Hi, we need a small indoor robot for the supermarket chain: it brings goods to customers on three open trays and runs adverts on a portrait touch screen. The chain runs the robots itself and pays for every repair, so store staff should be able to change a battery or a whole wheel unit with hand tools. We expect about 2,000 a year. It's a mid-priced machine: it should look tidy next to the shelves, but nobody pays extra for luxury.

It carries 40 kg: 20 on the bottom tray and 10 on each of the others. Each tray must take a 400 x 300 mm crate with 160 mm of height above it, lit, and the robot should know when something is taken. It has to pass a 550 mm checkout lane, turn on the spot in a 700 mm aisle, stay under 1.45 m tall and weigh no more than 45 kg. Floors are smooth, with ramps up to 5 degrees. It drives at 0.8 m/s and has to run 12 hours on a charge.

People will be all around it. It must see them, stop within half a metre on the level when fully loaded, and have a stop button that still works if the computer hangs. A 15 N finger press on the screen mustn't rock it, even empty, and staff must be able to push it away when it's flat. The adverts are made for a 10.1 inch, 1280 x 800 screen. Our charging dock has two contacts on its centreline, 98 and 126 mm above the floor, and the stores already have infrared position labels on the ceiling.

## Design

**Standing firm and still gripping**

I allow 40 kg for the robot, so laden it is 80 kg. A 5 degree ramp needs 80 × 9.81 × sin 5° = 68 N, and rolling at 2% adds 16 N: 84 N in all. On 140 mm wheels that is 84 / 2 × 0.07 = 2.9 N m each, and 0.8 m/s is 109 rpm. A direct-drive hub motor rated at 4 N m covers this without a gearbox. A geared motor inboard of each wheel would take the low space between the wheels, where I want the battery.

Two driven wheels at mid-length let the robot turn about its own middle. Square corners would sweep about 680 mm of the 700 mm aisle, so the base gets bowed ends and 85 mm corner radii.

The wheels could carry the body, with sprung castors at the ends, but a tall robot would then rock on the castor springs. If wheels and castors were all rigid, a hollow in the floor would lift a driven wheel. I fix four castors in the corners and spring the wheels instead. Each wheel trails on an arm of 25 x 20 aluminium bar, with a coil-over damper pressing it down. The spring gives 3 N/mm × 16 mm = 48 N. Through the levers (144 mm against 110 mm) that is 63 N at the tyre, and the weight of the wheel unit brings it to about 86 N.

The price is that grip doesn't grow with the load. The arm's pivot lies 38 mm up and 110 mm ahead of the axle, so driving presses the tyre down and braking lifts it. At a friction of 0.6, driving gives 2 × 0.6 × 86 / (1 − 0.6 × 38/110) = 130 N, against the 84 N needed. Braking gives 85 N, or 1.06 m/s² laden. I therefore set the stop ramp at 1 m/s².

**One casting under everything**

The chassis holds the castors, wheel pivots, damper seats, battery and rail feet, with 34 threads. A welded sheet frame would have to gain all those places one by one, and welding would move the pivots. At 2,000 a year I choose a die casting in A380, 420 x 430 mm with a 4 mm floor. Its lugs are milled and reamed in line, because they set the direction of the wheels. The wheel arches stand 148 mm apart and take the 144 mm battery between them. The electronics sit on a folded steel carrier above it.

**Goods between two rails**

A single mast behind the trays is the simple layout. It would carry each load at half a tray's length, about 229 mm. With 200, 100 and 100 N that makes 92 N m at its foot. Two rails at the sides pass close to the middle of the trays, and with centred loads the same goods make about 6 N m at the feet, shared by both. I take the portal. It leans back 11.5 degrees, which leaves the upper trays open in front, at the cost of a 97 mm offset at the top one.

Tipping limits a sideways push. Laden, with the castors trailing, that is at most 80 × 9.81 × 0.14 / 1.05 = 105 N at the yoke. Strength is easy there and stiffness is not: with half the push on each rail, the drilled 42 x 6 mm bracket tongue sees 52 × 620 / 216 = 150 of 355 MPa. The rails are only 27 mm thick over their covers. Inside each stands an extruded 6063 beam, 50 x 20 mm, whose 7 mm back takes the threads. It slides over the tongues of 6 mm S355 brackets at both ends. At the foot, a plain strip 46 mm wide has a second moment of area of 830 mm⁴. Two 3 mm ribs welded along its edges raise that to about 8,900 mm⁴. I estimate 3 mm of sway at 100 N, still to be tested.

The trays are 3 mm aluminium 5052, laser-cut and folded, and powder coated. Steel of the same thickness would add about 3 kg to each. They lie on frames of sawn flat bar, and the frames on folded steel arms. Two M6 clamp each arm and two spring pins, 34 mm apart, take its moment. With all 20 kg on the front lip of the bottom tray, each pin sees 200 × 222 / 2 / 34 = 650 N, against about 5.6 kN in single shear. Slots in the arms take up 2.5 mm each way, so the portal's width needn't be exact.

**What customers see and touch**

The shells are injection moulded in ABS, mostly 3 mm thick; at this volume the tools are worth having for the screw bosses, wells and locating tabs they form. The base has separate front and rear hoods, so each slides off past the rails.

A laser scanner looks out through a slot 152 to 168 mm above the floor, and a depth camera sits behind a dark window above it. Hollow EPDM bumpers hold switch edges wired straight to the wheel driver. An edge has only 3 mm of over-travel, while a stop from full speed takes 320 mm. So the bumper stops a creeping robot; at speed the scanner and camera must act first.

Over each load space is a light with a small camera that sees when goods are taken. The head carries the display, leaning back 17 degrees, and an infrared camera for the ceiling labels.

The stop button has two contacts. Each feeds its own relay, and the two relays stand in series in the motor supply, with no computer between. One contact also tells the driver to ramp down, which takes 0.8 s; capacitors hold the relays in for 1.2 s so that the ramp can finish.

There is no friction brake. Once the supply is cut, a resistor loads the motors. A switch at the rear takes it off for pushing, and opens the stop circuit so that the robot can't drive meanwhile.

**Leads, assembly and repair**

The leads climb inside the rails beside the beams: head supply and data on the left, stop button and tray lights on the right. Each motor lead leaves through the hollow axle and has a loop for the travel of its arm.

Assembly runs upward: wheel units and castors, battery and scanner, skirts, brackets and electronics, then portal, leads and covers, head, hoods and trays. For service, four screws free the bottom tray, and four more free the front or rear hood with its deck. The battery lies under the electronics carrier, so both hoods come off, and the carrier is unplugged and taken out first. With the rear hood off and the robot raised, a wheel unit leaves downward after two screws (turned with an angled key, as the tray arm lies above them), one pin and its plug. The tyre is bonded, so a worn one means changing the hub; the chain should keep spare wheel units.

**Check against the brief**

- Load: 20, 10 and 10 kg, met by calculation; a full load test remains. With 20 kg on the front lip, each tray beam sees 100 × 142 / 204 = 70 of about 170 MPa at its drilled section. Two castors alone would bear 31 of 40 kg each.
- Crates: met. The smallest tray is 372 x 441 mm inside its lips, and the lowest height under a light is about 183 mm. Each space is lit; whether its camera sees every removal is to be tested.
- Lane, aisle and height: met, at 470 mm wide, about 590 mm turning circle and 1,294 mm tall.
- Mass: met, at 40 kg.
- Speed and ramp: met by calculation, 2.9 of 4 N m and 84 of 130 N. At the ramp's foot the wheels hang 8 mm lower, which leaves 86 − 5 × 8 = 46 N on each tyre: 70 N of grip, against 50 N needed there.
- Stop on the level: 0.32 m plus reaction, to be tested. With 0.3 s of reaction that makes 0.56 m from full speed, which misses the half metre even on a dry floor. Scanner, computer and driver must together react within 0.2 s, which makes 0.48 m. A wet floor can spoil it, and so can goods set forward: at 150 mm I estimate that they unload the rear castors at about 1.1 m/s². For a wet floor I assume a friction of 0.2, where the tyres brake with 32 N, or 0.4 m/s²: from 0.8 m/s that takes 0.8 m, from 0.5 m/s 0.31 m. The computer therefore holds the robot to 0.5 m/s within 2 m of people; with 0.3 s of reaction it then stops in 0.46 m. Down a dry 5 degree ramp only 85 − 68 = 17 N are left to stop it laden, so the limit there is 0.3 m/s, which takes 0.21 m plus reaction. That needs 1.4 s with the driver under power; after a press of the stop button the relays drop out at 1.2 s, and until the wheels have brakes the robot then creeps on. On a wet ramp 32 N can't stop it, so staff must keep it off. Both limits are still to be tested.
- Seeing people: met ahead and beside the nose, where the scanner covers 204 degrees, missed behind. Only the bumper feels there, so the wheel driver holds reversing to 0.04 m/s: with 0.03 s of reaction, a stop then takes 2 mm of the edge's 3 mm. A second laser scanner must look out above the dock contacts.
- Running time: 25.9 V × 20.8 Ah = 539 Wh. Using 80% at a mean of 35 W gives 12.3 h, so little is spare; to be tested. The second scanner's 2 W alone cuts it to 431 / 37 = 11.6 h, so the battery must grow.
- Finger press: met. Empty, with the castors swung the worst way, the front ones unload at about 22 N at the top of the screen.
- Dock heights and screen: met, with contacts at 98 and 126 mm and a 10.1 inch, 1280 x 800 display.
- Ceiling labels: the infrared camera is there; how well it reads them is to be tested.
- Stop button: met on the level, as its relays need no computer; missed on a ramp until the wheels have brakes.
- Pushing when flat: met on the level, at 16 N of rolling laden; the motors' drag is to be measured.
- Repairs in the store: possible with hand tools; the time is to be tested.
- Cost: not costed; tools, parts and bought units must be priced before release.

Three weak spots remain. Empty, a push of about 40 N high on the head can tip it, so a child mustn't hang on it. The castors must stand further out, on a wider and longer base with ballast in it, which also steadies goods set forward; how far has to be worked out and tested, within lane, aisle and 45 kg. On a base 520 mm wide the castor wheels, swung inward, would stand 143 mm out instead of 118, which at 45 kg bears only about 40 × 45/40 × 143/118 = 55 N. A child can pull harder, so staff must stay beside the robot among children unless the chain allows a wider or heavier base. With its power cut on a ramp it creeps, by my estimate at 0.3 to 0.45 m/s laden, so it must not be parked there. Each wheel needs a spring-applied brake that holds more than 85 × 9.81 × sin 5° / 2 × 0.07 = 2.5 N m at the full 45 kg, and one lever at the rear must free both for pushing. Nose down, the tyres grip with 85 N against the 73 N of that slope, but only at a friction of 0.6. At the 0.2 of a wet floor 32 N can't hold it, so it must stay off wet ramps with brakes too; the grip there must still be tested. If the chain can't keep it off them, the tyres must grip better; pressing them harder would leave too little load on the castors of the empty robot. And 50 mm castors with limited grip suit smooth floors, not door sills.

The model that follows has none of these changes yet. Next:

1. Settle the base's size and weight, the speed limits and the wet ramps with the chain, then draw and test the base, the wheel brakes and the rear scanner; they hold up release.
2. Size the battery once the brakes' draw is known, redo the mass, ramp and stopping sums, and price the robot; this holds it up too.
3. Test the reaction time and the speed limits, on a wet floor and on a dry ramp, before the first store trial; the model needn't wait for it.

design.py (build123d, millimetres) builds the pieces and their assembly, and ends with product, the parts list, where each made piece names the folder of its shop programs. Its other words: bodies: what moves as one, the first standing still; joins: how the copies of a body hold; joints: a tree, each at 0 in the pose drawn; stops: copies that meet at the end of a range; loops: pins that close a linkage; rolls: how it runs on the floor; springs: their two ends; cables: drawn only; order: each copy with the way it comes from, and how far; show: about six seconds of the product at work; along: threaded on before the wire is fixed; carries: the load of its use; yearly: how many are made in a year; spec: the ratings, loads, sizes and flows of such a product; drives: what moves each axis; tools: tool points with their payload; tolerances: datums, sizes and fits that matter, by piece. Part 1 of 4:

FILE: design.py
"""Tray delivery and advertising robot: two hub motors, three trays and a portrait touch screen.

The robot is drawn in the frame ROBOT, in which its front is -y and its left is +x. In that frame
lie RAIL (x across, v toward the rear, u up the leaning rail) and HEAD (z out of the screen).
"""

import math
from functools import cache
from itertools import pairwise

from build123d import *


ROBOT = Rot(0, 0, 90)  # it drives toward +x
SIDES = (1, -1)  # left, right
UP, DOWN, FRONT, REAR, LEFT, RIGHT = (0, 0, 1), (0, 0, -1), (0, -1, 0), (0, 1, 0), (1, 0, 0), (-1, 0, 0)
WALL, DRAFT, GAP = 3, 1, 0.3  # large mouldings, and the gap at their seams
SHUT_OFF = 3  # lean of a face where the mould halves meet
CLEAR = {3: 3.4, 4: 4.5, 5: 5.5, 6: 6.6}
PITCH = {3: 0.5, 4: 0.7, 5: 0.8, 6: 1, 10: 1.5}
BEND_R = {2: 2, 3: 3, 6: 9}  # inside radius by thickness
SHRUNK_CLEAR = {3: 3.8, 4: 5}  # holes that lie far apart in a moulding
WASHERS = {3: (3.2, 7, 0.5), 6: (6.4, 12, 1.6)}  # ISO 7089: bore, outside, thickness
CLINCH_HOLE = {3: 4.2, 4: 5.4, 5: 6.4, 6: 8.7}  # for self-clinching nuts
SINK = 2.24  # a countersunk head, in diameters
BOSS_D, PILOT_D, TAPPING_CLEAR = 6.4, 2.3, 3.2  # for 2.9 tapping screws

# Base shells
BOW_R, CORNER_R = 900, 85
SKIRT_X, SKIRT_Y, SKIRT_Z0, SKIRT_Z1, SKIRT_EDGE = 219, 244, 38, 152, 2
HOOD_SEAM, SKIRT_SEAM = (50, SKIRT_Z1), (0, 54)  # front and rear shells meet at this y and z
LEDGE_OPENINGS = [(414, 208), (200, 270)]  # round the arches and the battery
SKIRT_WELLS, SKIRT_WELL_D = [(120, 155), (188, 122)], 16
HOOD_TABS, FOOT_TAB_Y = {-1: (-120, -30), 1: (80, 135)}, 26  # locate the hoods and the white feet on the skirts
GUSSET, SKIRT_GUSSET_X, HOOD_GUSSET_X = (2, 30, 50), {-1: (50, 115), 1: (115,)}, {-1: (85, 135), 1: (30, 85, 135)}
STRIP_LEAD_X = 96
PANEL_WINDOW, PANEL_Z = (160, 52), 112
HOOD_Z, HOOD_FLANGE = 247, 42
FRONT_HOOD, REAR_HOOD = (215.5, 236, 2, 8), (217, 242, 1, 4)  # half width, half length, draft, edge radius
HOOD_GATE_Y, GATE_HOLE = {-1: -202, 1: 210}, 6  # the sprue's stub stands in a hole of the deck, under the tray
SLOT_Z, SLOT_END_Y = 168, -146
SCOOP_LINE, SCOOP_HALF = [(-246, 204), (-224, 211), (-216, 256)], (46, 52)
WINDOW, WINDOW_Z, PANE = (80, 20), 229, (88, 27, 2)
DECK_T, DECK_FRONT_INSET, DECK_REAR_INSET = 3, 14, 6.3
DECK_SEAM_Y, DECK_WAIST_X = -50, 190.5  # the seam lies between the rails
SEAL_W, SEAL_WEB, SEAL_LIP, SEAL_GRIP = 14, 2, 1.2, 0.4  # H-section in the deck's seam
DECK_SCREWS = {-1: [(186, -100), (110, -200)], 1: [(190, 90), (110, 208)]}
BUMPER_Z0, BUMPER_Z1, BUMPER_T, BUMPER_SKIN, BUMPER_END = 36, 62, 9, 2, 1.2  # a hollow skin that ends beside the skirts' seam
BUMPER_EAVES, BUMPER_LAP, BUMPER_FLANGE_Z = 57, (1.5, 12), 47  # its lap lies on the skirt, its flange stands behind the skirt's rim
STRIP_Z, STRIP_T, STRIP_SHELF = 47.5, 7, (2.5, 1.5)  # a square switch edge, on a shelf in the bumper
RIVET_D, RIVET_HOLE, RIVET_Z, RIVET_Y, RIVET_ANGLES = 3, 3.1, 42.5, (-15, -130), (-8, 0, 8)  # along each side, and round the bow

# Rails, in the frame RAIL
LEAN, RAIL_Y = 11.5, -64
RAIL = Location((0, RAIL_Y, 0), (-LEAN, 0, 0))
RAIL_X, RAIL_MID_X, RAIL_V, RAIL_T, RAIL_RIM = 218, 235, 47, 27, 7
JOG_LOW, JOG_HIGH, JOG, RAIL_R = 380, 900, 34, 30
SHOULDER_U, PEAK_X, PEAK_U = 1041, 112, 1106
FOOT_NOSE_Z, FOOT_TIP_Y = 238, 2
INNER_U0, INNER_U1 = 240, 1000
COVER_WELLS = [(s * 36.5, u) for u in (310, 560, 830, 965) for s in SIDES]
COVER_WELL_D, COVER_WELL_DEPTH = 10.4, 13
RAIL_SCREW_U, COVER_END_U = (345, 610, 975), (228, 1008)  # hold the inner cover, and both ends of the side cover, on the frame
YOKE_U, YOKE_FLAT_X, YOKE_SCREW_X, YOKE_LEAD = 1020, 160, 130, (-52, 34)
LID_V, LID_OPENING, LID_SCREW_X = (-50, 48.5), (60, 66, -3), 39  # opening: across, along, middle

# Frame inside the rails
BEAM_W, BEAM_T, BEAM_BACK, BEAM_WALL = 50, 20, 7, 3.5
BEAM_X, BEAM_U0, BEAM_U1 = RAIL_MID_X - RAIL_T + WALL, 426, 888
TONGUE_W, TONGUE_LOW, TONGUE_HIGH = 42, (438, 510), (804, 876)
BRACKET_T, BRACKET_X = 6, RAIL_X - RAIL_T + WALL
FOOT_JOGGLE, SHOULDER_JOGGLE = (365, 410), (904, 949)
LEG_W, FOOT_FLANGE_X, FOOT_FLANGE_Y, FOOT_KNEE_Y = 46, (136, 178), (-72, 28), (-46, -3)
FOOT_BOLTS = [(x, y) for x in (148, 168) for y in (-62, 18)]
EDGE_RIB_T, EDGE_RIB_DEPTHS, EDGE_RIB_TOE, EDGE_RIB_GAP = 3, (4, 23.5), 144, 2  # welded along both edges of each bracket; depths count from the rail's outer face
CROSS_X, CROSS_U0 = 180, YOKE_U + WALL
CROSS_U1, SHOULDER_BOLTS = CROSS_U0 + BEAM_T, (150, 170)
NECK_BOLTS = [(s * 20, v) for s in SIDES for v in (-4, 14)]
LOOM_X, LOOM_V, LOOM_CLIP_U = 205, 28.2, (620, 780)

# Trays, drawn with their tops at z = 0
ARM_U, ARM_DROP = (273, 485, 736), 35
ARM_BOLT_V, ARM_PIN_V, ARM_PIN = 6, 17, (4, 12)  # two screws clamp each arm, and two spring pins take its moment
ARM_Y = [RAIL_Y + u * math.sin(math.radians(LEAN)) for u in ARM_U]
TRAY_Z = [u * math.cos(math.radians(LEAN)) + ARM_DROP for u in ARM_U]
TRAY_T, TRAY_LIP, TRAY_CORNER = 3, 14, 56
TRAY, BOTTOM_TRAY = (206, -243, 215), (189, -232, 215)  # half width, front, rear
ARM_T, ARM_X, ARM_SPAN, ARM_DEPTH, ARM_SCREWS = 3, RAIL_MID_X - RAIL_T, (-100, 60), 49, (-80, 40)
ARM_SHIFT = (RAIL_MID_X - RAIL_X, 0, 0)  # the lowest pair sits where the rails are closer
SHIM, ARM_GROMMET = (46, 22), (8, ARM_T, 11)  # grommet: hole, panel, flange
FRAME_X, FRAME_Y, FRAME_W, FRAME_T, TRAY_SCREW_Y = 150, (-205, 170), 20, 10, (-190, 155)
BAR_Y, BAR_W, BAR_SCREW = -20, 30, 8
FRAME_FLOAT, NUT_STRIP = 2.5, (16, 140)  # slots in the arms and loose nut strips take up the width of the portal, that much each way
MAT_INSET, MAT_T, MAT_BORDER, MAT_NOTCH, MAT_RIB, MAT_RIBS, MAT_WAVE = 12, 2, 14, (110, 16), (9, 0.4), 13, (130, 6)
LIGHT_BOARD, LIGHT_SCREW_X, PCB_T = (150, 20), 68, 1.6
LIGHT_COVER, LIGHT_WALL, LIGHT_WELL_D, LIGHT_LEAD_X = (162, 30, 12), 2, 10, 52

# Head, in the frame HEAD
TILT = 17
HEAD = Location((0, 52, 1151), (90 - TILT, 0, 0))
HEAD_W, HEAD_H, HEAD_MID, HEAD_R, HEAD_D, HEAD_WALL = 180, 290, 6, 32, 62, 2.5
BEZEL_T, BEZEL_INSET, SCREEN, DISPLAY = 2, 3.3, (136, 217), (143, 229, 5)
GLASS_T, TAPE_T = 1.1, 0.8
GRILLE_Y, GRILLE_Z, GRILLE, GRILLE_HOLE, GRILLE_PITCH = 49, -33, (68, 34), 3.6, 5.4
MICROPHONE_Y, MICROPHONE_D = (-45, -65), 2.5
SHELL_SCREWS, SHELL_RESTS, ACCESS_D = [(s * 79, y) for s in SIDES for y in (-10, 112)], [(s * 50, -126) for s in SIDES], 8
BACK_D, WING_Y, CHIN = 69, -38, (93, -143)
SPINE_X, SPINE_TOP, SPINE_D, SPINE_BOX_D, SPINE_FOOT_D, SPINE_DRAFT = 51, 146, 132, 150, 152, 1.5
SPINE_LINE = [(160, -SPINE_BOX_D), (92, -SPINE_BOX_D), (62, -SPINE_D), (4, -SPINE_D), (-22, -SPINE_FOOT_D), (-60, -SPINE_FOOT_D)]
KNOB_AT, PORT_AT, PORT = (38, -100), (3, -108), (22, 9)
STOP_Z, STOP_HOLE, STOP_RISE, STOP_TRAVEL, STOP_NOTCH = -129, 16.2, 27, 4, (36, 12)  # stop button (16 mm standard hole), facing up in a notch of the spine's top
SKY_Z, SKY_D, SKY_PANE_D = -89, 30, 36  # ceiling window
PLATE, PLATE_Z, PLATE_T, PLATE_WINDOW = (170, 276, 5), -23, 3, (90, 50, 29)  # width, height, middle
NECK_T, NECK_W, NECK_Z, NECK_TOP, NECK_SHELF = 6, 56, -86, 104, (28, 28)
NECK_POSTS = [(s * 19, y) for s in SIDES for y in (-12, 70)]
BACK_POSTS = [(s * 62, y) for s in SIDES for y in (-12, 112)]
SPEAKER_X, SPEAKER_EARS, UI_Y, UI_HOLES = 76, 76, -68, (116, 64)
UI_SOCKETS, UI_SOCKET_Z = (6, 31, 38, 45), 12  # on each side

# Chassis
CHASSIS, CHASSIS_R, RIM_Z, FLOOR_Z0, FLOOR_Z1, BOSS_H, CAST_WALL = (420, 430), 85, 60, 70, 74, 6, 4
ARCH_X, ARCH_Y, ARCH_Z, ARCH_R, ARCH_DRAFT = (74, 206.8), 91, 185, 14, 1.5
RIB_T, RIBS_ALONG, RIBS_ACROSS, RIBS_BETWEEN = 3.6, (-64, 64), (-140, 140), (-45, 45)
LUG_T, LUG_R, LUG_ROOT_Y, LUG_STOCK, LUG_DRAFT, LUG_CUT = 4.5, 11, (-89, -122), 0.4, 1.1, 48
CASTOR_BOSS, CASTOR_FOOT = (20, 12), (44, 3)  # across and high: the boss for a castor's stem, and the cone that spreads its moment
DECK_POSTS, MOTOR_LEAD = [(s * 98, e * 62) for s in SIDES for e in (-1, 1)], (124.5, -28)
DECK_END_POSTS = [(s * x, y) for x, y in ((58, -173), (95, 178)) for s in SIDES]
BATTERY, PAD, PAD_T, SHEET_T = (144, 170, 76), (100, 130, 8), 5.5, 2  # the strap squeezes the pad to PAD_T
STRAP_W, STRAP_SCREWS = 40, [(s * 10, e * 101) for s in SIDES for e in (-1, 1)]
LIDAR_Y, LIDAR_Z, LIDAR_D, LIDAR_HOLES = -192, 110, 52, 40
LIDAR_SCREWS = [(s * 45, LIDAR_Y + e * 10) for s in SIDES for e in (-1, 1)]
PANEL_Y, PANEL_W, PANEL_TOP, PANEL_SCREWS = 228, 180, 144, [(s * 50, 202) for s in SIDES]
BLOCK, BLOCK_SCREW_X, CONTACT, CONTACT_PITCH, CONTACT_SCREW_X = (96, 48, 3), 42, (70, 12, 14), 28, 25
TERMINAL_X, TERMINAL_WINDOW = 12, (35, 8)
SWITCH_AT, SWITCH_CUT, SWITCH_DEPTH, SOCKET_AT, SOCKET_D = (-64, -10), (12.9, 19.2), 17.1, (-64, 14), 12
RELEASE_AT, RELEASE_CUT, RELEASE_DEPTH = (64, 0), (22, 28.5), 26
CARRIER_X, CARRIER_Y, CARRIER_Z = 115, (-187, 206), ARCH_Z + SHEET_T
CARRIER_LEADS = [(30, 70), (90, 126), (-90, 126), (90, -124), (-90, 100)]
CARRIER_GROMMET, ARCH_GROMMET = (16, SHEET_T, 21), (12, 3, 16)  # hole, panel, flange
COMPUTER_Y, COMPUTER_HOLES, DRIVER_HOLES, IMU_Y, IMU_HOLES = -120, (130, 70), (138, 60), -58.5, 40
POWER_Y, POWER_BOARD, POWER_POST = 142, (150, 120), 8
POWER_HOLES = [(x, s * 55) for x in (-70, 0, 70) for s in SIDES]
POWER_PLUGS = {
    "battery": (30, -28), "driver": (22, -51), "driver stop": (-64, -36), "stop button": (-62, -22), "main switch": (-62, 24), "dock": (66, -8),
    "charger": (66, -24), "computer": (54, 20), "head": (66, 18), "status": (48.25, -54), "brake release": (-56, 48),
}
RELEASE_PEG = (1.8, (5.33, -5.62))  # of the brake release's Mega-Fit plug: hole, and its place from the plug's middle
DEPTH_HOLES = 45  # the camera's two M3

# Suspension, drawn about the arms' middle plane
# The body stands on four castors in its corners. Each wheel trails on an arm, which a coil-over damper presses down:
# a tyre bears 86 N at any load, and 5 N more for each mm that the floor lifts it.
MODULE_X, PIVOT_Y, PIVOT_Z, AXLE_Z, SWING = 125, -110, 38, 70, 5
LINK_W, LINK_H, LINK_NOSE, LINK_REACH, LINK_TAIL, LINK_SLOT = 25, 20, 11, 150, 9, (12.4, 8)  # the arm; its slot is that wide, and straight so far past the damper's eye
LINK_SLOPE, AXLE_REACH = math.atan2(AXLE_Z - PIVOT_Z, -PIVOT_Y), math.hypot(AXLE_Z - PIVOT_Z, PIVOT_Y)
CASTOR_X, CASTOR_Y, CASTOR_H, CASTOR_D, CASTOR_TRAIL, CASTOR_STEM = 140, 180, FLOOR_Z0, 50, 22, (10, 15)
LUG_GAP, CLEVIS_T, CLEVIS_SCREW = LINK_W + 2.6, 2, 16
FORK_W = LUG_GAP + 2 * LUG_T
DAMPER_L, DAMPER_MOUTH, DAMPER_GLAND, DAMPER_TRAVEL, RUBBER_H = 85, 35, 3, (12, 12.4), 4  # from the lower eye; travel in and out, up to the rubbers
SPRING_WIRE, SPRING_D, SPRING_Z, SPRING_FITTED, SPRING_FREE = 2.2, 24, 17, 54, 70
DAMPER_Y, DAMPER_Z0 = PIVOT_Y + LINK_REACH * math.cos(LINK_SLOPE), PIVOT_Z + LINK_REACH * math.sin(LINK_SLOPE)
DAMPER_Z1 = DAMPER_Z0 + DAMPER_L
PIVOT_D, PIN_D, BUSH_D, BUSH_LEAD, PIN_PLAY, PIN_END_PLAY, CLIP_T, AXLE_PLAY = 8, 6, 10, 0.5, 0.2, 0.5, 0.7, 0.1
CLIPS = {PIVOT_D: (6, 12), PIN_D: (4, 9)}  # DIN 6799 groove and outside, by pin

# Hub motor, along z from the arm's outer face
TYRE_D, HUB_D, HUB_BORE, HUB_Z0, HUB_Z1, HUB_FLOOR, COVER_Z, COVER_D = 140, 116, 104, 12.5, 59, 55.5, 9, 118.6
BEARING_BORE, BEARING_D, BEARING_W, BEARING_Z = 17, 35, 10, (11, 46)  # 6003
SEAT_BORE, AXLE_SEAT, SPIGOT_D = BEARING_D - 0.02, BEARING_BORE - 0.012, HUB_BORE - 0.04  # the middle of N7 for the rings that turn, and of g6 for those that stand
WAVE = (17.2, 24, 0.25, 0.9)  # wave washer: bore, outside, sheet, working height
SEAT_D, SEAT_LIP, COVER_SCREW_R, SPIGOT_H = 43, 29, 55, 3
AXLE_D, AXLE_FLATS, AXLE_END, AXLE_THREAD, AXLE_PITCH, AXLE_BORE = 12, 10, -38, -23, 1.25, 7
COLLAR_D, STATOR_BORE, STATOR_Z, STATOR_D, STATOR_WEB = 22, 20, 32, 91, 4
LEAD_Z, LEAD_D, CORE_HOLE, MOTOR_PLUG = 27, 6, 5, 9.5  # the round plug passes the axle's nut, the arm and the arch
RING_Z, RING, READER_T, READER_SCREW_X = 16, (41, 56, 3.5), 2, 18  # encoder ring: bore, outside, width
ROTOR_Z, ROTOR_W = 21, 24


# Sketches and places


def tan(degrees):
    return math.tan(math.radians(degrees))


def outline(*corners):
    """A face through the corners (x, y) or (x, y, radius)."""
    with BuildSketch() as face:
        Polygon(*[c[:2] for c in corners], align=None)
        for x, y, *radius in corners:
            if radius:
                fillet(face.vertices().sort_by_distance((x, y, 0))[0], radius[0])
    return face.sketch


def symmetric(*corners):
    """A face through the corners on the +x side and their mirror images."""
    return outline(*corners, *[(-x, *rest) for x, *rest in reversed(corners) if x])


def rounded_box(w, h, r, at=(0, 0)):
    with BuildSketch() as face:
        with Locations(at):
            RectangleRounded(w, h, r)
    return face.sketch


def beside(points, gap, radius):
    """The corners of a line with bends of that radius, moved gap to its left."""
    ways = [(Vector(b) - Vector(a)).normalized() for a, b in pairwise(points)]
    corners = []
    for point, before, after in zip(points, [ways[0], *ways], [*ways, ways[-1]]):
        p = Vector(point) + Vector(-before.Y - after.Y, before.X + after.X) * gap / (1 + before.dot(after))
        turn = before.cross(after).Z
        corners.append((p.X, p.Y, radius - gap * math.copysign(1, turn)) if abs(turn) > 1e-6 else (p.X, p.Y))
    return corners


def bent(points, thickness):
    """The section of a folded sheet about its middle line."""
    radius = BEND_R[thickness] + thickness / 2
    return outline(*beside(points, thickness / 2, radius), *beside(points, -thickness / 2, radius)[::-1])


def hanging_u(width, top, bottom, thickness):
    """The section of a channel whose web lies at top and whose legs reach bottom."""
    x, web = (width - thickness) / 2, top + math.copysign(thickness / 2, bottom - top)
    return bent([(-x, bottom), (-x, web), (x, web), (x, bottom)], thickness)


def lip(edge, height, thickness):
    """The section of a flange that folds up from a sheet whose top is z = 0, with its outside at edge."""
    middle = edge - math.copysign(thickness / 2, edge)
    return bent([(middle - math.copysign(3 * thickness, edge), -thickness / 2), (middle, -thickness / 2), (middle, height - thickness)], thickness)


def grid(dx, dy, at=(0, 0)):
    return [(at[0] + i * dx / 2, at[1] + j * dy / 2) for i in SIDES for j in SIDES]


def both_sides(points):
    return [(s * x, y) for s in SIDES for x, y in points]


def facing(point, way):
    """A place whose z axis points that way."""
    return Location(Plane(point, z_dir=way))


def spot(frame, point):
    return (frame * Location(point)).position


def way_of(frame, way):
    return spot(frame, way) - frame.position


def on_rail(y, z):
    """(v, u) of a point that is given by its y and z."""
    return tuple(spot(RAIL.inverse(), (0, y, z)))[1:]


def rail_edge_y(v, z):
    """y of the line at v, where it passes the height z."""
    return RAIL_Y + v / math.cos(math.radians(LEAN)) + z * tan(LEAN)


def post(d, z0, z1, draft=DRAFT):
    """A round boss that is d across at z1 and grows toward z0."""
    foot = d / 2 + abs(z1 - z0) * tan(draft)
    return Solid.make_cone(foot, d / 2, abs(z1 - z0), Plane((0, 0, z0), z_dir=(0, 0, z1 - z0)))


def turned(*corners):
    """A solid of revolution about z through the corners (diameter, z) or (diameter, z, radius)."""
    with BuildPart() as body:
        revolve(Plane.XZ * outline(*[(d / 2, *rest) for d, *rest in corners]), Axis.Z)
    return body.part


# Base shells


def plan(half_w, half_l, inset=0):
    """The base from above: straight sides, bowed ends and round corners."""
    with BuildSketch() as face:
        Rectangle(2 * (half_w - inset), 3 * half_l)
        for end in SIDES:
            with Locations((0, end * (half_l - BOW_R))):
                Circle(BOW_R - inset, mode=Mode.INTERSECT)
        fillet(face.vertices(), CORNER_R - inset)
    return face.sketch


@cache
def base_body(half_w, half_l, draft, edge, z0, z1, inset):
    with BuildPart() as body:
        extrude(Plane.XY.offset(z0) * plan(half_w, half_l, inset), z1 - inset - z0, taper=draft)
        fillet(body.edges().group_by(Axis.Z)[-1], max(edge - inset, 1))
    return body.part


def skirt_body(inset=0):
    return base_body(SKIRT_X, SKIRT_Y, DRAFT, SKIRT_EDGE, SKIRT_Z0, SKIRT_Z1, inset)


def hood_body(sizes, inset=0):
    return base_body(*sizes, SKIRT_Z1, HOOD_Z, inset)


def seam_y(z, seam=HOOD_SEAM):
    return seam[0] + (z - seam[1]) * tan(SHUT_OFF)


def across(face):
    """A side view drawn out through the whole width."""
    with BuildPart() as body:
        extrude(Plane.YZ * face, 300, both=True)
    return body.part


def beyond_seam(seam, end, gap, top=300):
    """All that lies in front of (-1) or behind (1) that seam of the base."""
    return across(outline((seam_y(0, seam) + gap, 0), (end * 400, 0), (end * 400, top), (seam_y(top, seam) + gap, top)))


def skirt_wells(end):
    """The floors of a skirt's screw wells; they stand on bosses of the chassis floor."""
    return [(x, end * y, FLOOR_Z1 + BOSS_H) for x, y in both_sides(SKIRT_WELLS)]


def strip_notch(end):
    """Lets the lead of the bumper's switch strip in."""
    with BuildPart() as notch:
        face = symmetric((5, SKIRT_Z0 - 5), (3, STRIP_Z + STRIP_T, 2))
        extrude(Plane.XZ.offset(-end * (SKIRT_Y - 14)) * Pos(-end * STRIP_LEAD_X, 0) * face, -end * 100)
    return notch.part


def rivet_places(end):
    """On the outside of the front (-1) or rear (1) skirt, z outward."""
    sides = [Location((s * SKIRT_X, y, SKIRT_Z0), (0, 0, s * 90)) for s in SIDES for y in RIVET_Y]
    bow = [Location((0, BOW_R - SKIRT_Y, SKIRT_Z0), (0, 0, angle)) * Pos(0, -BOW_R) for angle in RIVET_ANGLES]
    return [Rot(0, 0, 90 + end * 90) * foot * Rot(90 - DRAFT, 0, 0) * Pos(0, RIVET_Z - SKIRT_Z0) for foot in sides + bow]


def gussets(body, half_l, end, places, top):
    """Ribs in the corner between the end wall and the top of a base shell; they end in that body."""
    thick, reach, drop = GUSSET
    with BuildPart() as rib:
        extrude(rounded_box(thick, 4 * reach, 0.6), -drop, taper=0.6)
        add(across(outline((reach / 2, 0), (reach / 2, -1.5 * drop), (-reach, 0))), mode=Mode.INTERSECT)
    walls = [(s * x, end * (half_l - WALL - x * x / (2 * BOW_R))) for s in SIDES for x in places[end]]
    return [Location((x, y, top - 2), (0, 0, 90 - end * 90)) * rib.part & body for x, y in walls]


def skirt_half(end):
    backed = [((FRONT_HOOD if end < 0 else REAR_HOOD)[0] - WALL, y) for y in HOOD_TABS[end]] + [(RAIL_X - RAIL_RIM, FOOT_TAB_Y)] * (end > 0)
    with BuildPart() as skirt:
        add(skirt_body())
        add(skirt_body(WALL), mode=Mode.SUBTRACT)
        add(beyond_seam(SKIRT_SEAM, -end, end * GAP / 2), mode=Mode.SUBTRACT)
        add(gussets(skirt_body(1), SKIRT_Y, end, SKIRT_GUSSET_X, SKIRT_Z1))
        with BuildSketch(Plane.XY.offset(SKIRT_Z1)):
            for size in LEDGE_OPENINGS:
                RectangleRounded(*size, 10)
        extrude(amount=-WALL - 1, mode=Mode.SUBTRACT)
        with BuildSketch(Plane.XY.offset(SKIRT_Z1)):
            with Locations(*both_sides([(x - GAP - 1.1, y) for x, y in backed])):
                RectangleRounded(2.2, 20, 0.8)
        extrude(amount=5, taper=2)
        for x, y, z in skirt_wells(end):
            with Locations((x, y)):
                add(post(SKIRT_WELL_D, SKIRT_Z1 - 1, z))
                add(post(SKIRT_WELL_D - 2 * WALL, SKIRT_Z1 + 1, z + WALL), mode=Mode.SUBTRACT)
                Hole(SHRUNK_CLEAR[4] / 2, SKIRT_Z1)
        add(strip_notch(end), mode=Mode.SUBTRACT)
    return skirt.part


def drilled_for_rivets(moulding, end):
    with BuildPart() as piece:
        add(moulding)
        with Locations(*rivet_places(end)):
            Hole(RIVET_HOLE / 2, WALL + BUMPER_SKIN + 1)
    return piece.part


def front_skirt_moulding():
    with BuildPart() as skirt:
        add(skirt_half(-1))
        with BuildSketch(Plane.XY.offset(SKIRT_Z1)):  # open to the rear, so that the skirt slides off past the lidar
            SlotCenterPoint((0, LIDAR_Y + LIDAR_D), (0, LIDAR_Y), LIDAR_D + 4)
        extrude(amount=-WALL - 1, mode=Mode.SUBTRACT)
    return skirt.part


def make_front_skirt():
    return drilled_for_rivets(front_skirt_moulding(), -1)


def panel_window():
    with BuildPart() as window:
        extrude(Plane.XZ.offset(-PANEL_Y) * rounded_box(*PANEL_WINDOW, 8, (0, PANEL_Z)), -100, taper=-DRAFT)
    return window.part


def rear_skirt_moulding():
    with BuildPart() as skirt:
        add(skirt_half(1))
        add(panel_window(), mode=Mode.SUBTRACT)
    return skirt.part


def make_rear_skirt():
    return drilled_for_rivets(rear_skirt_moulding(), 1)


def scoop(grow=0):
    """The recess round the depth camera's window."""
    (y0, z0), _, (_, z1) = SCOOP_LINE
    with BuildPart() as recess:
        add(across(outline(*beside(SCOOP_LINE, -grow, 3), (y0, z1))))
        face = symmetric((SCOOP_HALF[0] + grow, z0 - 2 * WALL), (SCOOP_HALF[1] + grow, z1))
        extrude(Plane.XZ * face, 300, mode=Mode.INTERSECT)
    return recess.part


def camera_window():
    with BuildPart() as window:
        extrude(Plane.XZ.offset(-SCOOP_LINE[2][0] - 2) * rounded_box(*WINDOW, 8, (0, WINDOW_Z)), 100, taper=-DRAFT)
    return window.part


def lidar_slot():
    return across(outline((-400, SKIRT_Z1 - 10), (SLOT_END_Y + 6, SKIRT_Z1 - 10), (SLOT_END_Y - 2, SLOT_Z, 7), (-400, SLOT_Z)))


FOOT_NOSE = (rail_edge_y(-RAIL_V, FOOT_NOSE_Z), FOOT_NOSE_Z)


def behind_foot():
    """What the front hood leaves to the white feet of the rails."""
    (y, z), gap = FOOT_NOSE, 2 * GAP
    return across(outline((FOOT_TIP_Y - gap, SKIRT_Z1), (400, SKIRT_Z1), (400, z + 40), (y - gap - 40 * tan(SHUT_OFF), z + 40), (y - gap, z)))


def hood(sizes, end):
    with BuildPart() as shell:
        add(hood_body(sizes))
        add(hood_body(sizes, WALL), mode=Mode.SUBTRACT)
        add(gussets(hood_body(sizes, 1), sizes[1], end, HOOD_GUSSET_X, HOOD_Z))
        extrude(Plane.XY.offset(HOOD_Z) * plan(*sizes[:2], HOOD_FLANGE), -WALL - 1, mode=Mode.SUBTRACT)
        with Locations(*both_sides(DECK_SCREWS[end])):
            add(post(BOSS_D, HOOD_Z - 1, HOOD_Z - 10))
            with Locations((0, 0, HOOD_Z)):
                Hole(PILOT_D / 2, 8)
    return shell.part


def make_front_hood():
    with BuildPart() as shell:
        add(hood(FRONT_HOOD, -1))
        add(scoop(WALL) & hood_body(FRONT_HOOD, WALL / 2))
        add(scoop(), mode=Mode.SUBTRACT)
        add(camera_window(), mode=Mode.SUBTRACT)
        add(lidar_slot(), mode=Mode.SUBTRACT)
        add(behind_foot(), mode=Mode.SUBTRACT)
    return shell.part


def make_rear_hood():
    with BuildPart() as shell:
        add(hood(REAR_HOOD, 1))
        add(beyond_seam(HOOD_SEAM, -1, GAP), mode=Mode.SUBTRACT)
    return shell.part


def deck_half(end):
    """The deck in front of (-1) or behind (1) its seam; it slides off with its hood."""
    front, rear = rail_edge_y(-RAIL_V - 1, HOOD_Z), rail_edge_y(RAIL_V + 1, HOOD_Z + DECK_T)
    with BuildPart() as deck:
        with BuildSketch():
            add(plan(*FRONT_HOOD[:2], DECK_FRONT_INSET) & Pos(0, front - 200) * Face.make_rect(500, 400))
            add(plan(*REAR_HOOD[:2], DECK_REAR_INSET) & Pos(0, rear + 200) * Face.make_rect(500, 400))
            with Locations((0, (front + rear) / 2)):
                Rectangle(2 * DECK_WAIST_X, rear - front)
            with Locations((0, SCOOP_LINE[2][0] - 20)):
                RectangleRounded(2 * SCOOP_HALF[1], 40, 3, mode=Mode.SUBTRACT)
        extrude(amount=DECK_T)
        with Locations(*DECK_POSTS, *DECK_END_POSTS):
            Hole(CLEAR[6] / 2 + 0.5)
        with Locations(*both_sides(DECK_SCREWS[-1] + DECK_SCREWS[1])):
            Hole(SHRUNK_CLEAR[3] / 2)
        with Locations((0, HOOD_GATE_Y[end])):
            Hole(GATE_HOLE / 2)
        split(bisect_by=Plane((0, DECK_SEAM_Y + end * SEAL_WEB / 2, 0), z_dir=(0, end, 0)), keep=Keep.TOP)
    return deck.part


def make_front_deck():
    return deck_half(-1)


def make_rear_deck():
    return deck_half(1)


def seal_corners():
    """The section of the deck's seal: its lips lap over and under both halves, and grip them."""
    slot = (DECK_T - SEAL_GRIP) / 2
    half = [(SEAL_W / 2, -slot - SEAL_LIP), (SEAL_W / 2, -slot), (SEAL_WEB / 2, -slot), (SEAL_WEB / 2, slot), (SEAL_W / 2, slot), (SEAL_W / 2, slot + SEAL_LIP)]
    return half + [(-y, -z) for y, z in half]


def make_deck_seal():
    with BuildPart() as seal:
        extrude(Plane.YZ * outline(*seal_corners()), RAIL_X - RAIL_T, both=True)
    return seal.part


def make_camera_pane():
    with BuildPart() as pane:
        extrude(rounded_box(*PANE[:2], 4), PANE[2])
    return pane.part


def off_skirt(out, z, *radius):
    """A corner of the bumper's section that stands so far outside the skirt's leaning wall."""
    return (out - (z - SKIRT_Z0) * tan(DRAFT), z, *radius)


def round_skirt(*corners):
    """A section that is led round the front skirt; its corners count outward from the skirt's foot."""
    start = Plane.XZ.offset(BUMPER_END)
    with BuildSketch() as half:
        add(plan(SKIRT_X, SKIRT_Y))
        split(bisect_by=start, keep=Keep.TOP)
    with BuildPart() as body:
        sweep(start * Pos(SKIRT_X, 0) * outline(*corners), Wire(half.edges().sort_by(Axis.Y)[:-1]))
    return body.part


def bumper_moulding():
    """Closed all round: the skirt's rim stands in its groove and is riveted there, and its roof ends in a lap that is bonded on the skirt."""
    (lap_t, lap_h), (shelf_w, shelf_t), inside = BUMPER_LAP, STRIP_SHELF, BUMPER_T - BUMPER_SKIN
    top, back = BUMPER_Z1 + lap_h, -WALL - BUMPER_SKIN
    outer = [off_skirt(back, BUMPER_Z0, 1), (BUMPER_T, BUMPER_Z0, 5), (BUMPER_T, BUMPER_EAVES, 4), off_skirt(lap_t, BUMPER_Z1 + lap_t, 3), off_skirt(lap_t, top, 1)]
    shelf = [(inside, STRIP_Z), (inside - shelf_w, STRIP_Z), (inside - shelf_w, STRIP_Z - shelf_t), (inside, STRIP_Z - shelf_t)]
    hollow = [off_skirt(0, top), off_skirt(0, BUMPER_Z1), (inside, BUMPER_EAVES - 0.8, 2), *shelf, (inside, SKIRT_Z0, 3)]
    return round_skirt(*outer, *hollow, (-WALL, SKIRT_Z0), off_skirt(-WALL, BUMPER_FLANGE_Z, 0.8), off_skirt(back, BUMPER_FLANGE_Z, 0.8))


def make_bumper():
    return drilled_for_rivets(bumper_moulding(), -1)


def make_bumper_strip():
    top = STRIP_Z + STRIP_T
    return round_skirt(off_skirt(0, STRIP_Z), (STRIP_T, STRIP_Z), (STRIP_T, top, 2), off_skirt(0, top))


# Covers of the portal

SHOULDER_SLOPE = (PEAK_U - SHOULDER_U) / (RAIL_X - PEAK_X)
RAIL_LINE = [
    (RAIL_X, 0), (RAIL_X, JOG_LOW), (RAIL_MID_X, JOG_LOW + JOG), (RAIL_MID_X, JOG_HIGH),
    (RAIL_X, JOG_HIGH + JOG), (RAIL_X, SHOULDER_U), (0, SHOULDER_U + RAIL_X * SHOULDER_SLOPE),
]


@cache
def inboard(depth):
    """All that lies more than depth under the outer face of the left rail."""
    with BuildPart() as body:
        extrude(Plane.XZ * outline(*beside(RAIL_LINE, depth, RAIL_R), (-20, 0)), 200, both=True)
    return body.part


@cache
def side_prism(inset=0):
    """The side cover seen from the side, with its draft."""
    foot_z, heel_z = SKIRT_Z1 + GAP, HOOD_Z
    corners = [
        (-RAIL_V, PEAK_U + 90), on_rail(*FOOT_NOSE), on_rail(FOOT_TIP_Y, foot_z), on_rail(seam_y(foot_z), foot_z),
        on_rail(seam_y(heel_z), heel_z), on_rail(rail_edge_y(RAIL_V, heel_z), heel_z), (RAIL_V, PEAK_U + 90),
    ]
    root_x = PEAK_X - 12
    grown = (RAIL_X - RAIL_RIM - root_x) * tan(DRAFT)
    with BuildPart() as prism:
        extrude(Plane.YZ.offset(root_x) * outline(*beside(corners, inset - grown, 6)), RAIL_MID_X + 5 - root_x, taper=DRAFT)
    return prism.part


def rim_edges(body, x_way):
    """The long edges where a rail's broad face, on the side x_way, meets its front and rear."""
    broad = [f for f in body.faces() if abs(f.normal_at().Y) < 1e-4 and f.normal_at().X * x_way > 0.3]
    edges = [e for f in broad for e in f.edges()]
    return [e for e in edges if sum(e.is_same(other) for other in edges) == 1]


def make_left_side_cover():
    with BuildPart() as cover:
        add(side_prism())
        add(inboard(0), mode=Mode.INTERSECT)
        fillet([e for e in rim_edges(cover.part, 1) if e.center().X > PEAK_X], 3.5)
        add(inboard(RAIL_RIM), mode=Mode.SUBTRACT)
        add(side_prism(WALL) & inboard(WALL), mode=Mode.SUBTRACT)
        split(bisect_by=Plane.YZ.offset(PEAK_X), keep=Keep.TOP)
        with Locations(*cover_wells()):
            add(post(BOSS_D, -1, -COVER_WELL_DEPTH))
            with Locations((0, 0, -COVER_WELL_DEPTH)):
                Hole(PILOT_D / 2, COVER_WELL_DEPTH - WALL - 1)
        with Locations(*[facing((BRACKET_X + BRACKET_T, 0, u), LEFT) for u in COVER_END_U]):  # these bosses stand on the brackets
            add(post(BOSS_D, RAIL_X - BRACKET_X - BRACKET_T - 1, 0))
            add(post(PILOT_D - 0.25, 0, RAIL_X - BRACKET_X - BRACKET_T - WALL, 0.5), mode=Mode.SUBTRACT)
    return cover.part


def make_right_side_cover():
    with BuildPart() as cover:
        mirror(make_left_side_cover(), Plane.YZ)
    return cover.part


def rail_x(u):
    return RAIL_MID_X if JOG_LOW < u < JOG_HIGH else RAIL_X


def cover_wells():
    """The screws that draw the two covers of the left rail together: on the outer face, z outward."""
    return [facing((rail_x(u), v, u), (1, 0, 0)) for v, u in COVER_WELLS]


def inner_prism(inset=0):
    """The inner cover seen from the side, with its draft."""
    grown = (RAIL_MID_X - RAIL_X) * tan(DRAFT)
    face = symmetric((RAIL_V + grown - inset, INNER_U0 - 5), (RAIL_V + grown - inset, INNER_U1 + 5))
    rim, lean = RAIL_X - RAIL_RIM, 40 * tan(SHUT_OFF)
    ends = outline((rim - 40, INNER_U0 + lean), (rim + 40, INNER_U0 - lean), (rim + 40, INNER_U1 + lean), (rim - 40, INNER_U1 - lean))
    with BuildPart() as prism:
        extrude(Plane(origin=(RAIL_MID_X, 0, 0), x_dir=(0, -1, 0), z_dir=(-1, 0, 0)) * face, 60, taper=DRAFT)
        extrude(Plane.XZ * ends, 60, both=True, mode=Mode.INTERSECT)
    return prism.part


def make_inner_cover():
    with BuildPart() as cover:
        add(inner_prism())
        add(inboard(RAIL_T), mode=Mode.SUBTRACT)
        fillet([e for e in rim_edges(cover.part, -1) if abs(e.center().Y) > RAIL_V / 2], 3.5)
        add(inboard(RAIL_RIM + GAP), mode=Mode.INTERSECT)
        add(inner_prism(WALL) - inboard(RAIL_T - WALL), mode=Mode.SUBTRACT)
        with Locations(*cover_wells()):
            add(post(COVER_WELL_D, 1 - RAIL_T, -COVER_WELL_DEPTH))
            add(post(COVER_WELL_D - 4, -1 - RAIL_T, -COVER_WELL_DEPTH - 2.5), mode=Mode.SUBTRACT)
            Hole(TAPPING_CLEAR / 2, RAIL_T)
        with Locations(*[facing((rail_x(u), 0, u), LEFT) for u in RAIL_SCREW_U]):
            Hole(SHRUNK_CLEAR[4] / 2, RAIL_T)
        for u in ARM_U:  # windows for the arm shims; the upper two let the light leads out
            wide = SHIM[0] + 1 if u == ARM_U[0] else 2 * LOOM_V + 11
            extrude(Plane.YZ.offset(rail_x(u) - RAIL_T) * rounded_box(wide, SHIM[1] + 1, 3, (0, u)), WALL, mode=Mode.SUBTRACT)
    return cover.part


def yoke_top():
    """The corners of the yoke cover's upper edge, from its left end to the middle."""
    x, u, radius = beside(RAIL_LINE, RAIL_RIM + GAP, RAIL_R)[-2]
    top = PEAK_U - RAIL_RIM - GAP
    return [(x, u, radius), (x - (top - u) / SHOULDER_SLOPE, top)]


def yoke_face():
    (x, u, _), _ = yoke_top()
    low = INNER_U1 + GAP
    return symmetric((YOKE_FLAT_X, YOKE_U, 20), (RAIL_X - RAIL_T, low), (x - (u - low) * tan(SHUT_OFF), low), *yoke_top())


def yoke_wedge(inset=0):
    """The yoke's depth, with its draft."""
    low, high = INNER_U1 - 20, PEAK_U + 20
    return across(symmetric(*[(RAIL_V - inset + (u - SHOULDER_U) * tan(DRAFT), u) for u in (low, high)]))


def yoke_room(inset):
    end = RAIL_X - RAIL_T + inset
    face = symmetric((YOKE_FLAT_X + 0.3 * inset, YOKE_U + inset, 20 + inset), (end, INNER_U1 + GAP + 0.55 * inset), (end, INNER_U1 - 10), (240, INNER_U1 - 10), (240, PEAK_U + 10))
    with BuildPart() as room:
        extrude(Plane.XZ * face, 60, both=True)
        add(yoke_wedge(inset), mode=Mode.INTERSECT)
    return room.part


def make_yoke_cover():
    with BuildPart() as cover:
        extrude(Plane.XZ * yoke_face(), 60, both=True)
        add(yoke_wedge(), mode=Mode.INTERSECT)
        add(yoke_room(WALL), mode=Mode.SUBTRACT)
        for d, places in ((SHRUNK_CLEAR[3], both_sides([(LIGHT_SCREW_X, 0), (YOKE_SCREW_X, 0)])), (8, [YOKE_LEAD])):
            with Locations(*[(x, v, YOKE_U) for x, v in places]):
                Hole(d / 2, WALL + 1)
    return cover.part


def lid_body(inset=0):
    face = rounded_box(2 * (PEAK_X - GAP - inset), LID_V[1] - LID_V[0] - 2 * inset, 4 - inset, (0, sum(LID_V) / 2))
    with BuildPart() as body:
        extrude(Plane.XY.offset(PEAK_U - RAIL_RIM) * face, RAIL_RIM - inset, taper=DRAFT)
    return body.part


def make_neck_cover():
    with BuildPart() as lid:
        add(lid_body())
        fillet(lid.edges().group_by(Axis.Z)[-1], 1)
        add(lid_body(WALL), mode=Mode.SUBTRACT)
        extrude(Plane.XY.offset(PEAK_U) * rounded_box(*LID_OPENING[:2], 2, (0, LID_OPENING[2])), -WALL, mode=Mode.SUBTRACT)
        with Locations(*both_sides([(LID_SCREW_X, 0)])):
            Hole(CLEAR[6] / 2, PEAK_U)
    return lid.part


# Head


def head_face(inset=0):
    return rounded_box(HEAD_W - 2 * inset, HEAD_H - 2 * inset, HEAD_R - inset, (0, HEAD_MID))


def head_body(inset=0, top=0):
    with BuildPart() as body:
        extrude(Plane.XY.offset(-HEAD_D) * head_face(inset), HEAD_D + top, taper=DRAFT)
    return body.part


def grille_holes():
    """(y, z) of the holes of a speaker grille: staggered rows in an oval."""
    reach, straight = (GRILLE[1] - GRILLE_HOLE) / 2, (GRILLE[0] - GRILLE[1]) / 2
    holes = [((i + j % 2 / 2) * GRILLE_PITCH, j * GRILLE_PITCH * math.sqrt(3) / 2) for i in range(-7, 8) for j in range(-3, 4)]
    return [(GRILLE_Y + y, GRILLE_Z + z) for y, z in holes if math.hypot(max(abs(y) - straight, 0), z) <= reach]


def make_head_shell():
    with BuildPart() as shell:
        add(head_body())
        fillet(shell.edges().group_by(Axis.Z)[-1], 1)
        add(head_body(HEAD_WALL, -BEZEL_T - HEAD_WALL), mode=Mode.SUBTRACT)
        extrude(head_face(BEZEL_INSET - GAP), -BEZEL_T, mode=Mode.SUBTRACT)
        extrude(rounded_box(DISPLAY[0] + 2, DISPLAY[1] + 2, 2), -10, mode=Mode.SUBTRACT)
        with Locations(*SHELL_SCREWS, *SHELL_RESTS):
            add(post(BOSS_D, -BEZEL_T - 1, PLATE_Z))
            add(post(PILOT_D - 0.2, PLATE_Z, -BEZEL_T - HEAD_WALL - 2, 0.5), mode=Mode.SUBTRACT)
        with BuildSketch(Plane.YZ):
            with Locations(*grille_holes()):
                Circle(GRILLE_HOLE / 2)
            with Locations(*[(y, GRILLE_Z) for y in MICROPHONE_Y]):
                Circle(MICROPHONE_D / 2)
        extrude(amount=HEAD_W, both=True, mode=Mode.SUBTRACT)
    return shell.part


def make_screen_tape():
    """Black foam tape: it bonds the cover glass on the shell's ledge, and frames the lit area."""
    with BuildPart() as tape:
        extrude(head_face(BEZEL_INSET), TAPE_T)
        extrude(rounded_box(SCREEN[0] + 2 * GAP, SCREEN[1] + 2 * GAP, 1), TAPE_T, mode=Mode.SUBTRACT)
    return tape.part


def back_plate(inset=0):
    """The white plate behind the head; its wings and chin run into the shoulders."""
    top = HEAD_MID + HEAD_H / 2
    wing = [(HEAD_W / 2 - inset, WING_Y + 6 - inset, 5 + inset), (PEAK_X + 1 - 1.2 * inset, WING_Y + 0.2 - 0.8 * inset, 4.5 - inset)]
    face = symmetric((HEAD_W / 2 - inset, top - inset, HEAD_R - inset), *wing, (CHIN[0] - inset, CHIN[1] + inset, HEAD_R - inset))
    with BuildPart() as plate:
        extrude(Plane(origin=(0, 0, -HEAD_D - GAP), x_dir=(-1, 0, 0), z_dir=DOWN) * face, BACK_D - HEAD_D - GAP - inset, taper=DRAFT)
    return plate.part


def on_spine_top(z, sink=0):
    """A place on the spine's top, or that far under it; z points outward and y to the rear."""
    return Location(Plane((0, SPINE_TOP - sink + (z + BACK_D - WALL) * tan(SPINE_DRAFT), z), x_dir=LEFT, z_dir=(0, 1, -tan(SPINE_DRAFT))))


SKY_AT, STOP_AT = on_spine_top(SKY_Z), on_spine_top(STOP_Z, STOP_NOTCH[1])


def stop_notch(grow=0):
    """Takes the stop button's collar and stem; the mushroom stands above it. It opens to the rear, so that it drains and draws."""
    half, reach = STOP_NOTCH[0] / 2 + grow, 40
    face = symmetric((half - half * tan(SHUT_OFF), -half, 14 + grow), (half + reach * tan(SHUT_OFF), reach))
    with BuildPart() as notch:
        extrude(Plane(STOP_AT).offset(-grow) * face, 40, dir=way_of(STOP_AT, UP))
        fillet(notch.faces().sort_by(Axis.Y)[0].edges().filter_by(lambda e: e.center().Z > STOP_Z - reach + 1), 1.5 + grow)
    return notch.part


def spine(inset=0):
    """The white housing behind the head, open below where it stands on the neck cover."""
    face = rounded_box(2 * (SPINE_X - inset), 240 - 2 * inset, 16 - inset, (0, SPINE_TOP - 120))
    side = outline(*beside(SPINE_LINE, -inset, 15), (-60, 0), (160, 0))
    floor = Plane(HEAD.inverse() * RAIL * Location((0, 0, PEAK_U + GAP)))
    with BuildPart() as body:
        extrude(Plane(origin=(0, 0, WALL - BACK_D), x_dir=(-1, 0, 0), z_dir=DOWN) * face, 100, taper=SPINE_DRAFT)
        add(across(side), mode=Mode.INTERSECT)
        back = [e for e in body.edges() if e.bounding_box().max.Z < 1 - SPINE_D and e.center().Y > -59]
        fillet([e for e in back if abs(e.center().X) > 1 or e.center().Y > SPINE_TOP - 10], 7 - inset)
        split(bisect_by=floor, keep=Keep.TOP)
        add(stop_notch(inset), mode=Mode.SUBTRACT)
    return body.part


def on_spine(side, y, z):
    """A place on the outside of the spine's left (1) or right (-1) wall, z outward."""
    x = SPINE_X + (z + BACK_D - WALL) * tan(SPINE_DRAFT)
    return Location(Plane((side * x, y, z), x_dir=(0, 1, 0), z_dir=(side, 0, -tan(SPINE_DRAFT))))


def spine_openings():
    """The holes for the knob, the service port, the ceiling camera and the stop button, with the way that each one opens."""
    with BuildPart() as knob:
        with Locations(facing((8 - SPINE_X, *KNOB_AT), (-1, 0, 0))):
            Cylinder(3.8, 120, align=(Align.CENTER, Align.CENTER, Align.MIN))
    with BuildPart() as port:
        extrude(Plane.YZ.offset(SPINE_X - 8) * rounded_box(PORT[0] + GAP, PORT[1] + GAP, 4, PORT_AT), 120)
    with BuildPart() as top:
        for d, place in ((SKY_D, SKY_AT), (STOP_HOLE, STOP_AT)):
            with Locations(facing(place.position - (0, WALL + 1, 0), REAR)):
                Cylinder(d / 2, 120, align=(Align.CENTER, Align.CENTER, Align.MIN))
    return {"-X": knob.part, "+X": port.part, "+Y": top.part}


def make_head_back():
    with BuildPart() as back:
        add(back_plate())
        fillet(back.edges().group_by(Axis.Z)[0], 2.5)
        add(spine())
        add(back_plate(WALL), mode=Mode.SUBTRACT)
        add(spine(WALL), mode=Mode.SUBTRACT)
        add(list(spine_openings().values()), mode=Mode.SUBTRACT)
        with Locations(*BACK_POSTS):
            Hole(SHRUNK_CLEAR[4] / 2)
        with Locations(*SHELL_SCREWS):  # the driver reaches the shell's screws
            Hole(ACCESS_D / 2)
    return back.part


def make_ceiling_pane():
    with BuildPart() as pane:
        Cylinder(SKY_PANE_D / 2, PANE[2], align=(Align.CENTER, Align.CENTER, Align.MIN))
    return pane.part


# Trays


def tray(half_w, front, rear):
    inset, middle = 2 * TRAY_T, (front + rear) / 2
    w, length = 2 * (half_w - inset), rear - front - 2 * inset
    with BuildPart() as plate:
        extrude(rounded_box(w, length, TRAY_CORNER, (0, middle)), -TRAY_T)
        for side in SIDES:
            extrude(Plane.XZ.offset(-middle) * lip(side * half_w, TRAY_LIP, TRAY_T), length / 2 - TRAY_CORNER, both=True)
        for edge in (front, rear):
            extrude(Plane.YZ * lip(edge, TRAY_LIP, TRAY_T), w / 2 - TRAY_CORNER, both=True)
        fillet([e for e in plate.edges().group_by(Axis.Z)[-1] if e.length < 2 * TRAY_T], 3)
        with Locations(*[(s * FRAME_X, y) for s in SIDES for y in TRAY_SCREW_Y]):
            CounterSinkHole(CLEAR[3] / 2, 3 * SINK / 2, counter_sink_angle=90)
    return plate.part


def make_tray():
    return tray(*TRAY)


def make_bottom_tray():
    return tray(*BOTTOM_TRAY)


def mat_face(inset):
    half_w, front, rear = TRAY
    x, y, (notch_w, notch_d) = half_w - inset, rear - inset, MAT_NOTCH
    corner, notch_x = TRAY_CORNER + 2 * TRAY_T - inset, notch_w / 2 + (inset - MAT_INSET) / 2
    return symmetric((x, front + inset, corner), (x, y, corner), (notch_x + notch_d, y, 12), (notch_x, y - notch_d, 12))

def make_tray_mat():
    """Silicone mat with a plain border, wavy ribs and a finger notch at its rear edge."""
    (length, height), (rib_w, rib_h) = MAT_WAVE, MAT_RIB
    pitch = 2 * (TRAY[0] - MAT_INSET - MAT_BORDER) / MAT_RIBS
    with BuildSketch() as rib:
        with BuildLine():
            for x in (-rib_w / 2, rib_w / 2):
                for k in range(-4, 4):
                    ThreePointArc((x, k * length / 2), (x + height * (-1) ** k, (k + 0.5) * length / 2), (x, (k + 1) * length / 2))
            for y in (-2 * length, 2 * length):
                Line((-rib_w / 2, y), (rib_w / 2, y))
        make_face()
    with BuildPart() as mat:
        extrude(mat_face(MAT_INSET), MAT_T)
        with BuildSketch(Plane.XY.offset(MAT_T)):
            with GridLocations(pitch, 0, MAT_RIBS, 1):
                add(rib.sketch)
            add(mat_face(MAT_INSET + MAT_BORDER), mode=Mode.INTERSECT)
        extrude(amount=rib_h)
    return mat.part


def arm_spot(v):
    """(y, z) on a tray arm of the point at v on the line of its two bolts."""
    return v * math.cos(math.radians(LEAN)), -ARM_DROP - v * math.sin(math.radians(LEAN))


def make_left_tray_arm():
    top, web_x, (y0, y1) = -TRAY_T - FRAME_T, ARM_X - ARM_T / 2, ARM_SPAN
    section = bent([(FRAME_X - FRAME_W / 2, top - ARM_T / 2), (web_x, top - ARM_T / 2), (web_x, -ARM_DEPTH)], ARM_T)
    side = outline((y0, 0), (y0, top - 15, 3), (-RAIL_V, -ARM_DEPTH - 1, 6), (RAIL_V, -ARM_DEPTH - 1, 3), (y1, top - 15, 3), (y1, 0))
    with BuildPart() as arm:
        extrude(Plane.XZ * section, 120, both=True)
        add(across(side), mode=Mode.INTERSECT)
        with BuildSketch(Plane.XY.offset(top)):
            with Locations(*[(FRAME_X + shift, y) for shift in (0, ARM_SHIFT[0]) for y in ARM_SCREWS]):
                SlotCenterToCenter(2 * FRAME_FLOAT, CLEAR[5])
        extrude(amount=-ARM_T, mode=Mode.SUBTRACT)
        for v, d in (*both_sides([(ARM_BOLT_V, CLEAR[6]), (ARM_PIN_V, ARM_PIN[0])]), (-LOOM_V, ARM_GROMMET[0])):
            with Locations(facing((ARM_X, *arm_spot(v)), (1, 0, 0))):
                Hole(d / 2, ARM_T + 1)
    return arm.part


def make_right_tray_arm():
    with BuildPart() as arm:
        mirror(make_left_tray_arm(), Plane.YZ)
    return arm.part


# Frame of the trays


def frame_screws(level):
    """y of the screws that hold a tray's beams on its arms."""
    return [ARM_Y[level] + y for y in ARM_SCREWS]


def make_tray_beam():
    with BuildPart() as beam:
        extrude(Plane.XZ.offset(-FRAME_Y[0]) * Pos(0, -FRAME_T / 2) * Sketch([Face.make_rect(FRAME_W, FRAME_T)]), FRAME_Y[0] - FRAME_Y[1])
        with Locations(*[(0, y) for level in range(3) for y in frame_screws(level)]):
            CounterSinkHole(CLEAR[5] / 2, 5 * SINK / 2, counter_sink_angle=90)
        with Locations(*[(0, y) for y in TRAY_SCREW_Y]):
            Hole(3 / 2)
        with Locations(*[facing((0, BAR_Y + s * BAR_SCREW, -FRAME_T / 2), (1, 0, 0)) for s in SIDES]):
            Hole(CLEAR[4] / 2)
    return beam.part


def make_tray_bar():
    half = FRAME_X - FRAME_W / 2
    with BuildPart() as bar:
        Box(2 * half, BAR_W, FRAME_T, align=(Align.CENTER, Align.CENTER, Align.MAX))
        with Locations(*[facing((s * half, e * BAR_SCREW, -FRAME_T / 2), (s, 0, 0)) for s in SIDES for e in SIDES]):
            Hole(4 / 2, 14)
        with Locations(*both_sides([(LIGHT_SCREW_X, 0)])):
            Hole(3 / 2)
    return bar.part


def make_nut_strip():
    """Lies loose under a tray arm, and carries the nuts of both frame screws."""
    with BuildPart() as strip:
        extrude(rounded_box(*NUT_STRIP, 3, (0, sum(ARM_SCREWS) / 2)), -SHEET_T)
        with Locations(*[(0, y) for y in ARM_SCREWS]):
            Hole(CLINCH_HOLE[5] / 2)
    return strip.part


def make_arm_shim():
    with BuildPart() as shim:
        extrude(rounded_box(*SHIM, 3), WALL)
        for v, d in ((ARM_BOLT_V, CLEAR[6]), (ARM_PIN_V, CLEAR[4])):
            with Locations(*both_sides([(v, 0)])):
                Hole(d / 2)
    return shim.part


def light_body(inset=0):
    length, width, height = LIGHT_COVER
    with BuildPart() as body:
        extrude(Plane.XY.offset(GAP) * rounded_box(length - 2 * inset, width - 2 * inset, 6 - inset), height - GAP - inset, taper=2)
        fillet(body.edges().group_by(Axis.Z)[-1], 3 - inset)
    return body.part


def light_notch():
    with BuildPart() as notch:
        extrude(Plane.XZ.offset(-5) * Pos(LIGHT_LEAD_X, 0) * symmetric((4.5, -2), (3.5, 8, 2)), -60)
    return notch.part


def make_light_cover():
    with BuildPart() as cover:
        add(light_body())
        add(light_body(LIGHT_WALL), mode=Mode.SUBTRACT)
        with Locations(*both_sides([(LIGHT_SCREW_X, 0)])):
            add(post(LIGHT_WELL_D, LIGHT_COVER[2] - 1, PCB_T))
            add(post(LIGHT_WELL_D - 3.6, LIGHT_COVER[2] + 1, PCB_T + LIGHT_WALL), mode=Mode.SUBTRACT)
            Hole(CLEAR[3] / 2)
        Hole(4.5)  # the camera looks through
        add(light_notch(), mode=Mode.SUBTRACT)
    return cover.part


def bare_board(size, holes):
    with BuildPart() as board:
        extrude(rounded_box(*size, 2), PCB_T)
        with Locations(*holes):
            Hole(3.2 / 2)
    return board.part


def make_light_board():
    return bare_board(LIGHT_BOARD, both_sides([(LIGHT_SCREW_X, 0)]))


def make_power_board():
    with BuildPart() as board:
        add(bare_board(POWER_BOARD, POWER_HOLES))
        with Locations(Vector(POWER_PLUGS["brake release"]) + RELEASE_PEG[1]):
            Hole(RELEASE_PEG[0] / 2)
    return board.part


# Frame of the portal


def beam_section():
    """The extrusion of uprights and crossbeam; its thick back, at y = 0, takes the threads."""
    with BuildSketch() as section:
        with Locations((0, BEAM_T / 2)):
            RectangleRounded(BEAM_W, BEAM_T, 1)
        with Locations((0, (BEAM_BACK + BEAM_T - BEAM_WALL) / 2)):
            RectangleRounded(BEAM_W - 2 * BEAM_WALL, BEAM_T - BEAM_BACK - BEAM_WALL, 0.5, mode=Mode.SUBTRACT)
    return section.sketch


def arm_holes(levels):
    """Diameter and places (v, u) of the threads, then of the pin holes, for the tray arms at those heights."""
    return [(d, both_sides([(v, u) for u in levels])) for d, v in ((6, ARM_BOLT_V), (ARM_PIN[0], ARM_PIN_V))]


def make_upright_beam():
    with BuildPart() as beam:
        extrude(Plane((BEAM_X, 0, BEAM_U0), x_dir=FRONT, z_dir=UP) * beam_section(), BEAM_U1 - BEAM_U0)
        for d, places in (*arm_holes(ARM_U[1:]), (4, [(0, RAIL_SCREW_U[1])])):
            with Locations(*[facing((BEAM_X, v, u), RIGHT) for v, u in places]):
                Hole(d / 2, BEAM_BACK)
        with Locations(*[facing((BEAM_X, 0, u), (-1, 0, 0)) for u in TONGUE_LOW + TONGUE_HIGH]):
            CounterSinkHole(CLEAR[6] / 2, 6 * SINK / 2, BEAM_BACK, 90)
    return beam.part


def make_crossbeam():
    with BuildPart() as beam:
        extrude(Plane((-CROSS_X, 0, CROSS_U1), x_dir=FRONT, z_dir=(1, 0, 0)) * beam_section(), 2 * CROSS_X)
        with Locations(*[(x, v, CROSS_U1) for x, v in both_sides([(x, 0) for x in (LID_SCREW_X, *SHOULDER_BOLTS)]) + NECK_BOLTS]):
            Hole(6 / 2, BEAM_BACK)
        with Locations(*[(s * x, 0, CROSS_U0) for s in SIDES for x in (LIGHT_SCREW_X, YOKE_SCREW_X)]):
            Hole(3 / 2, BEAM_WALL)
    return beam.part
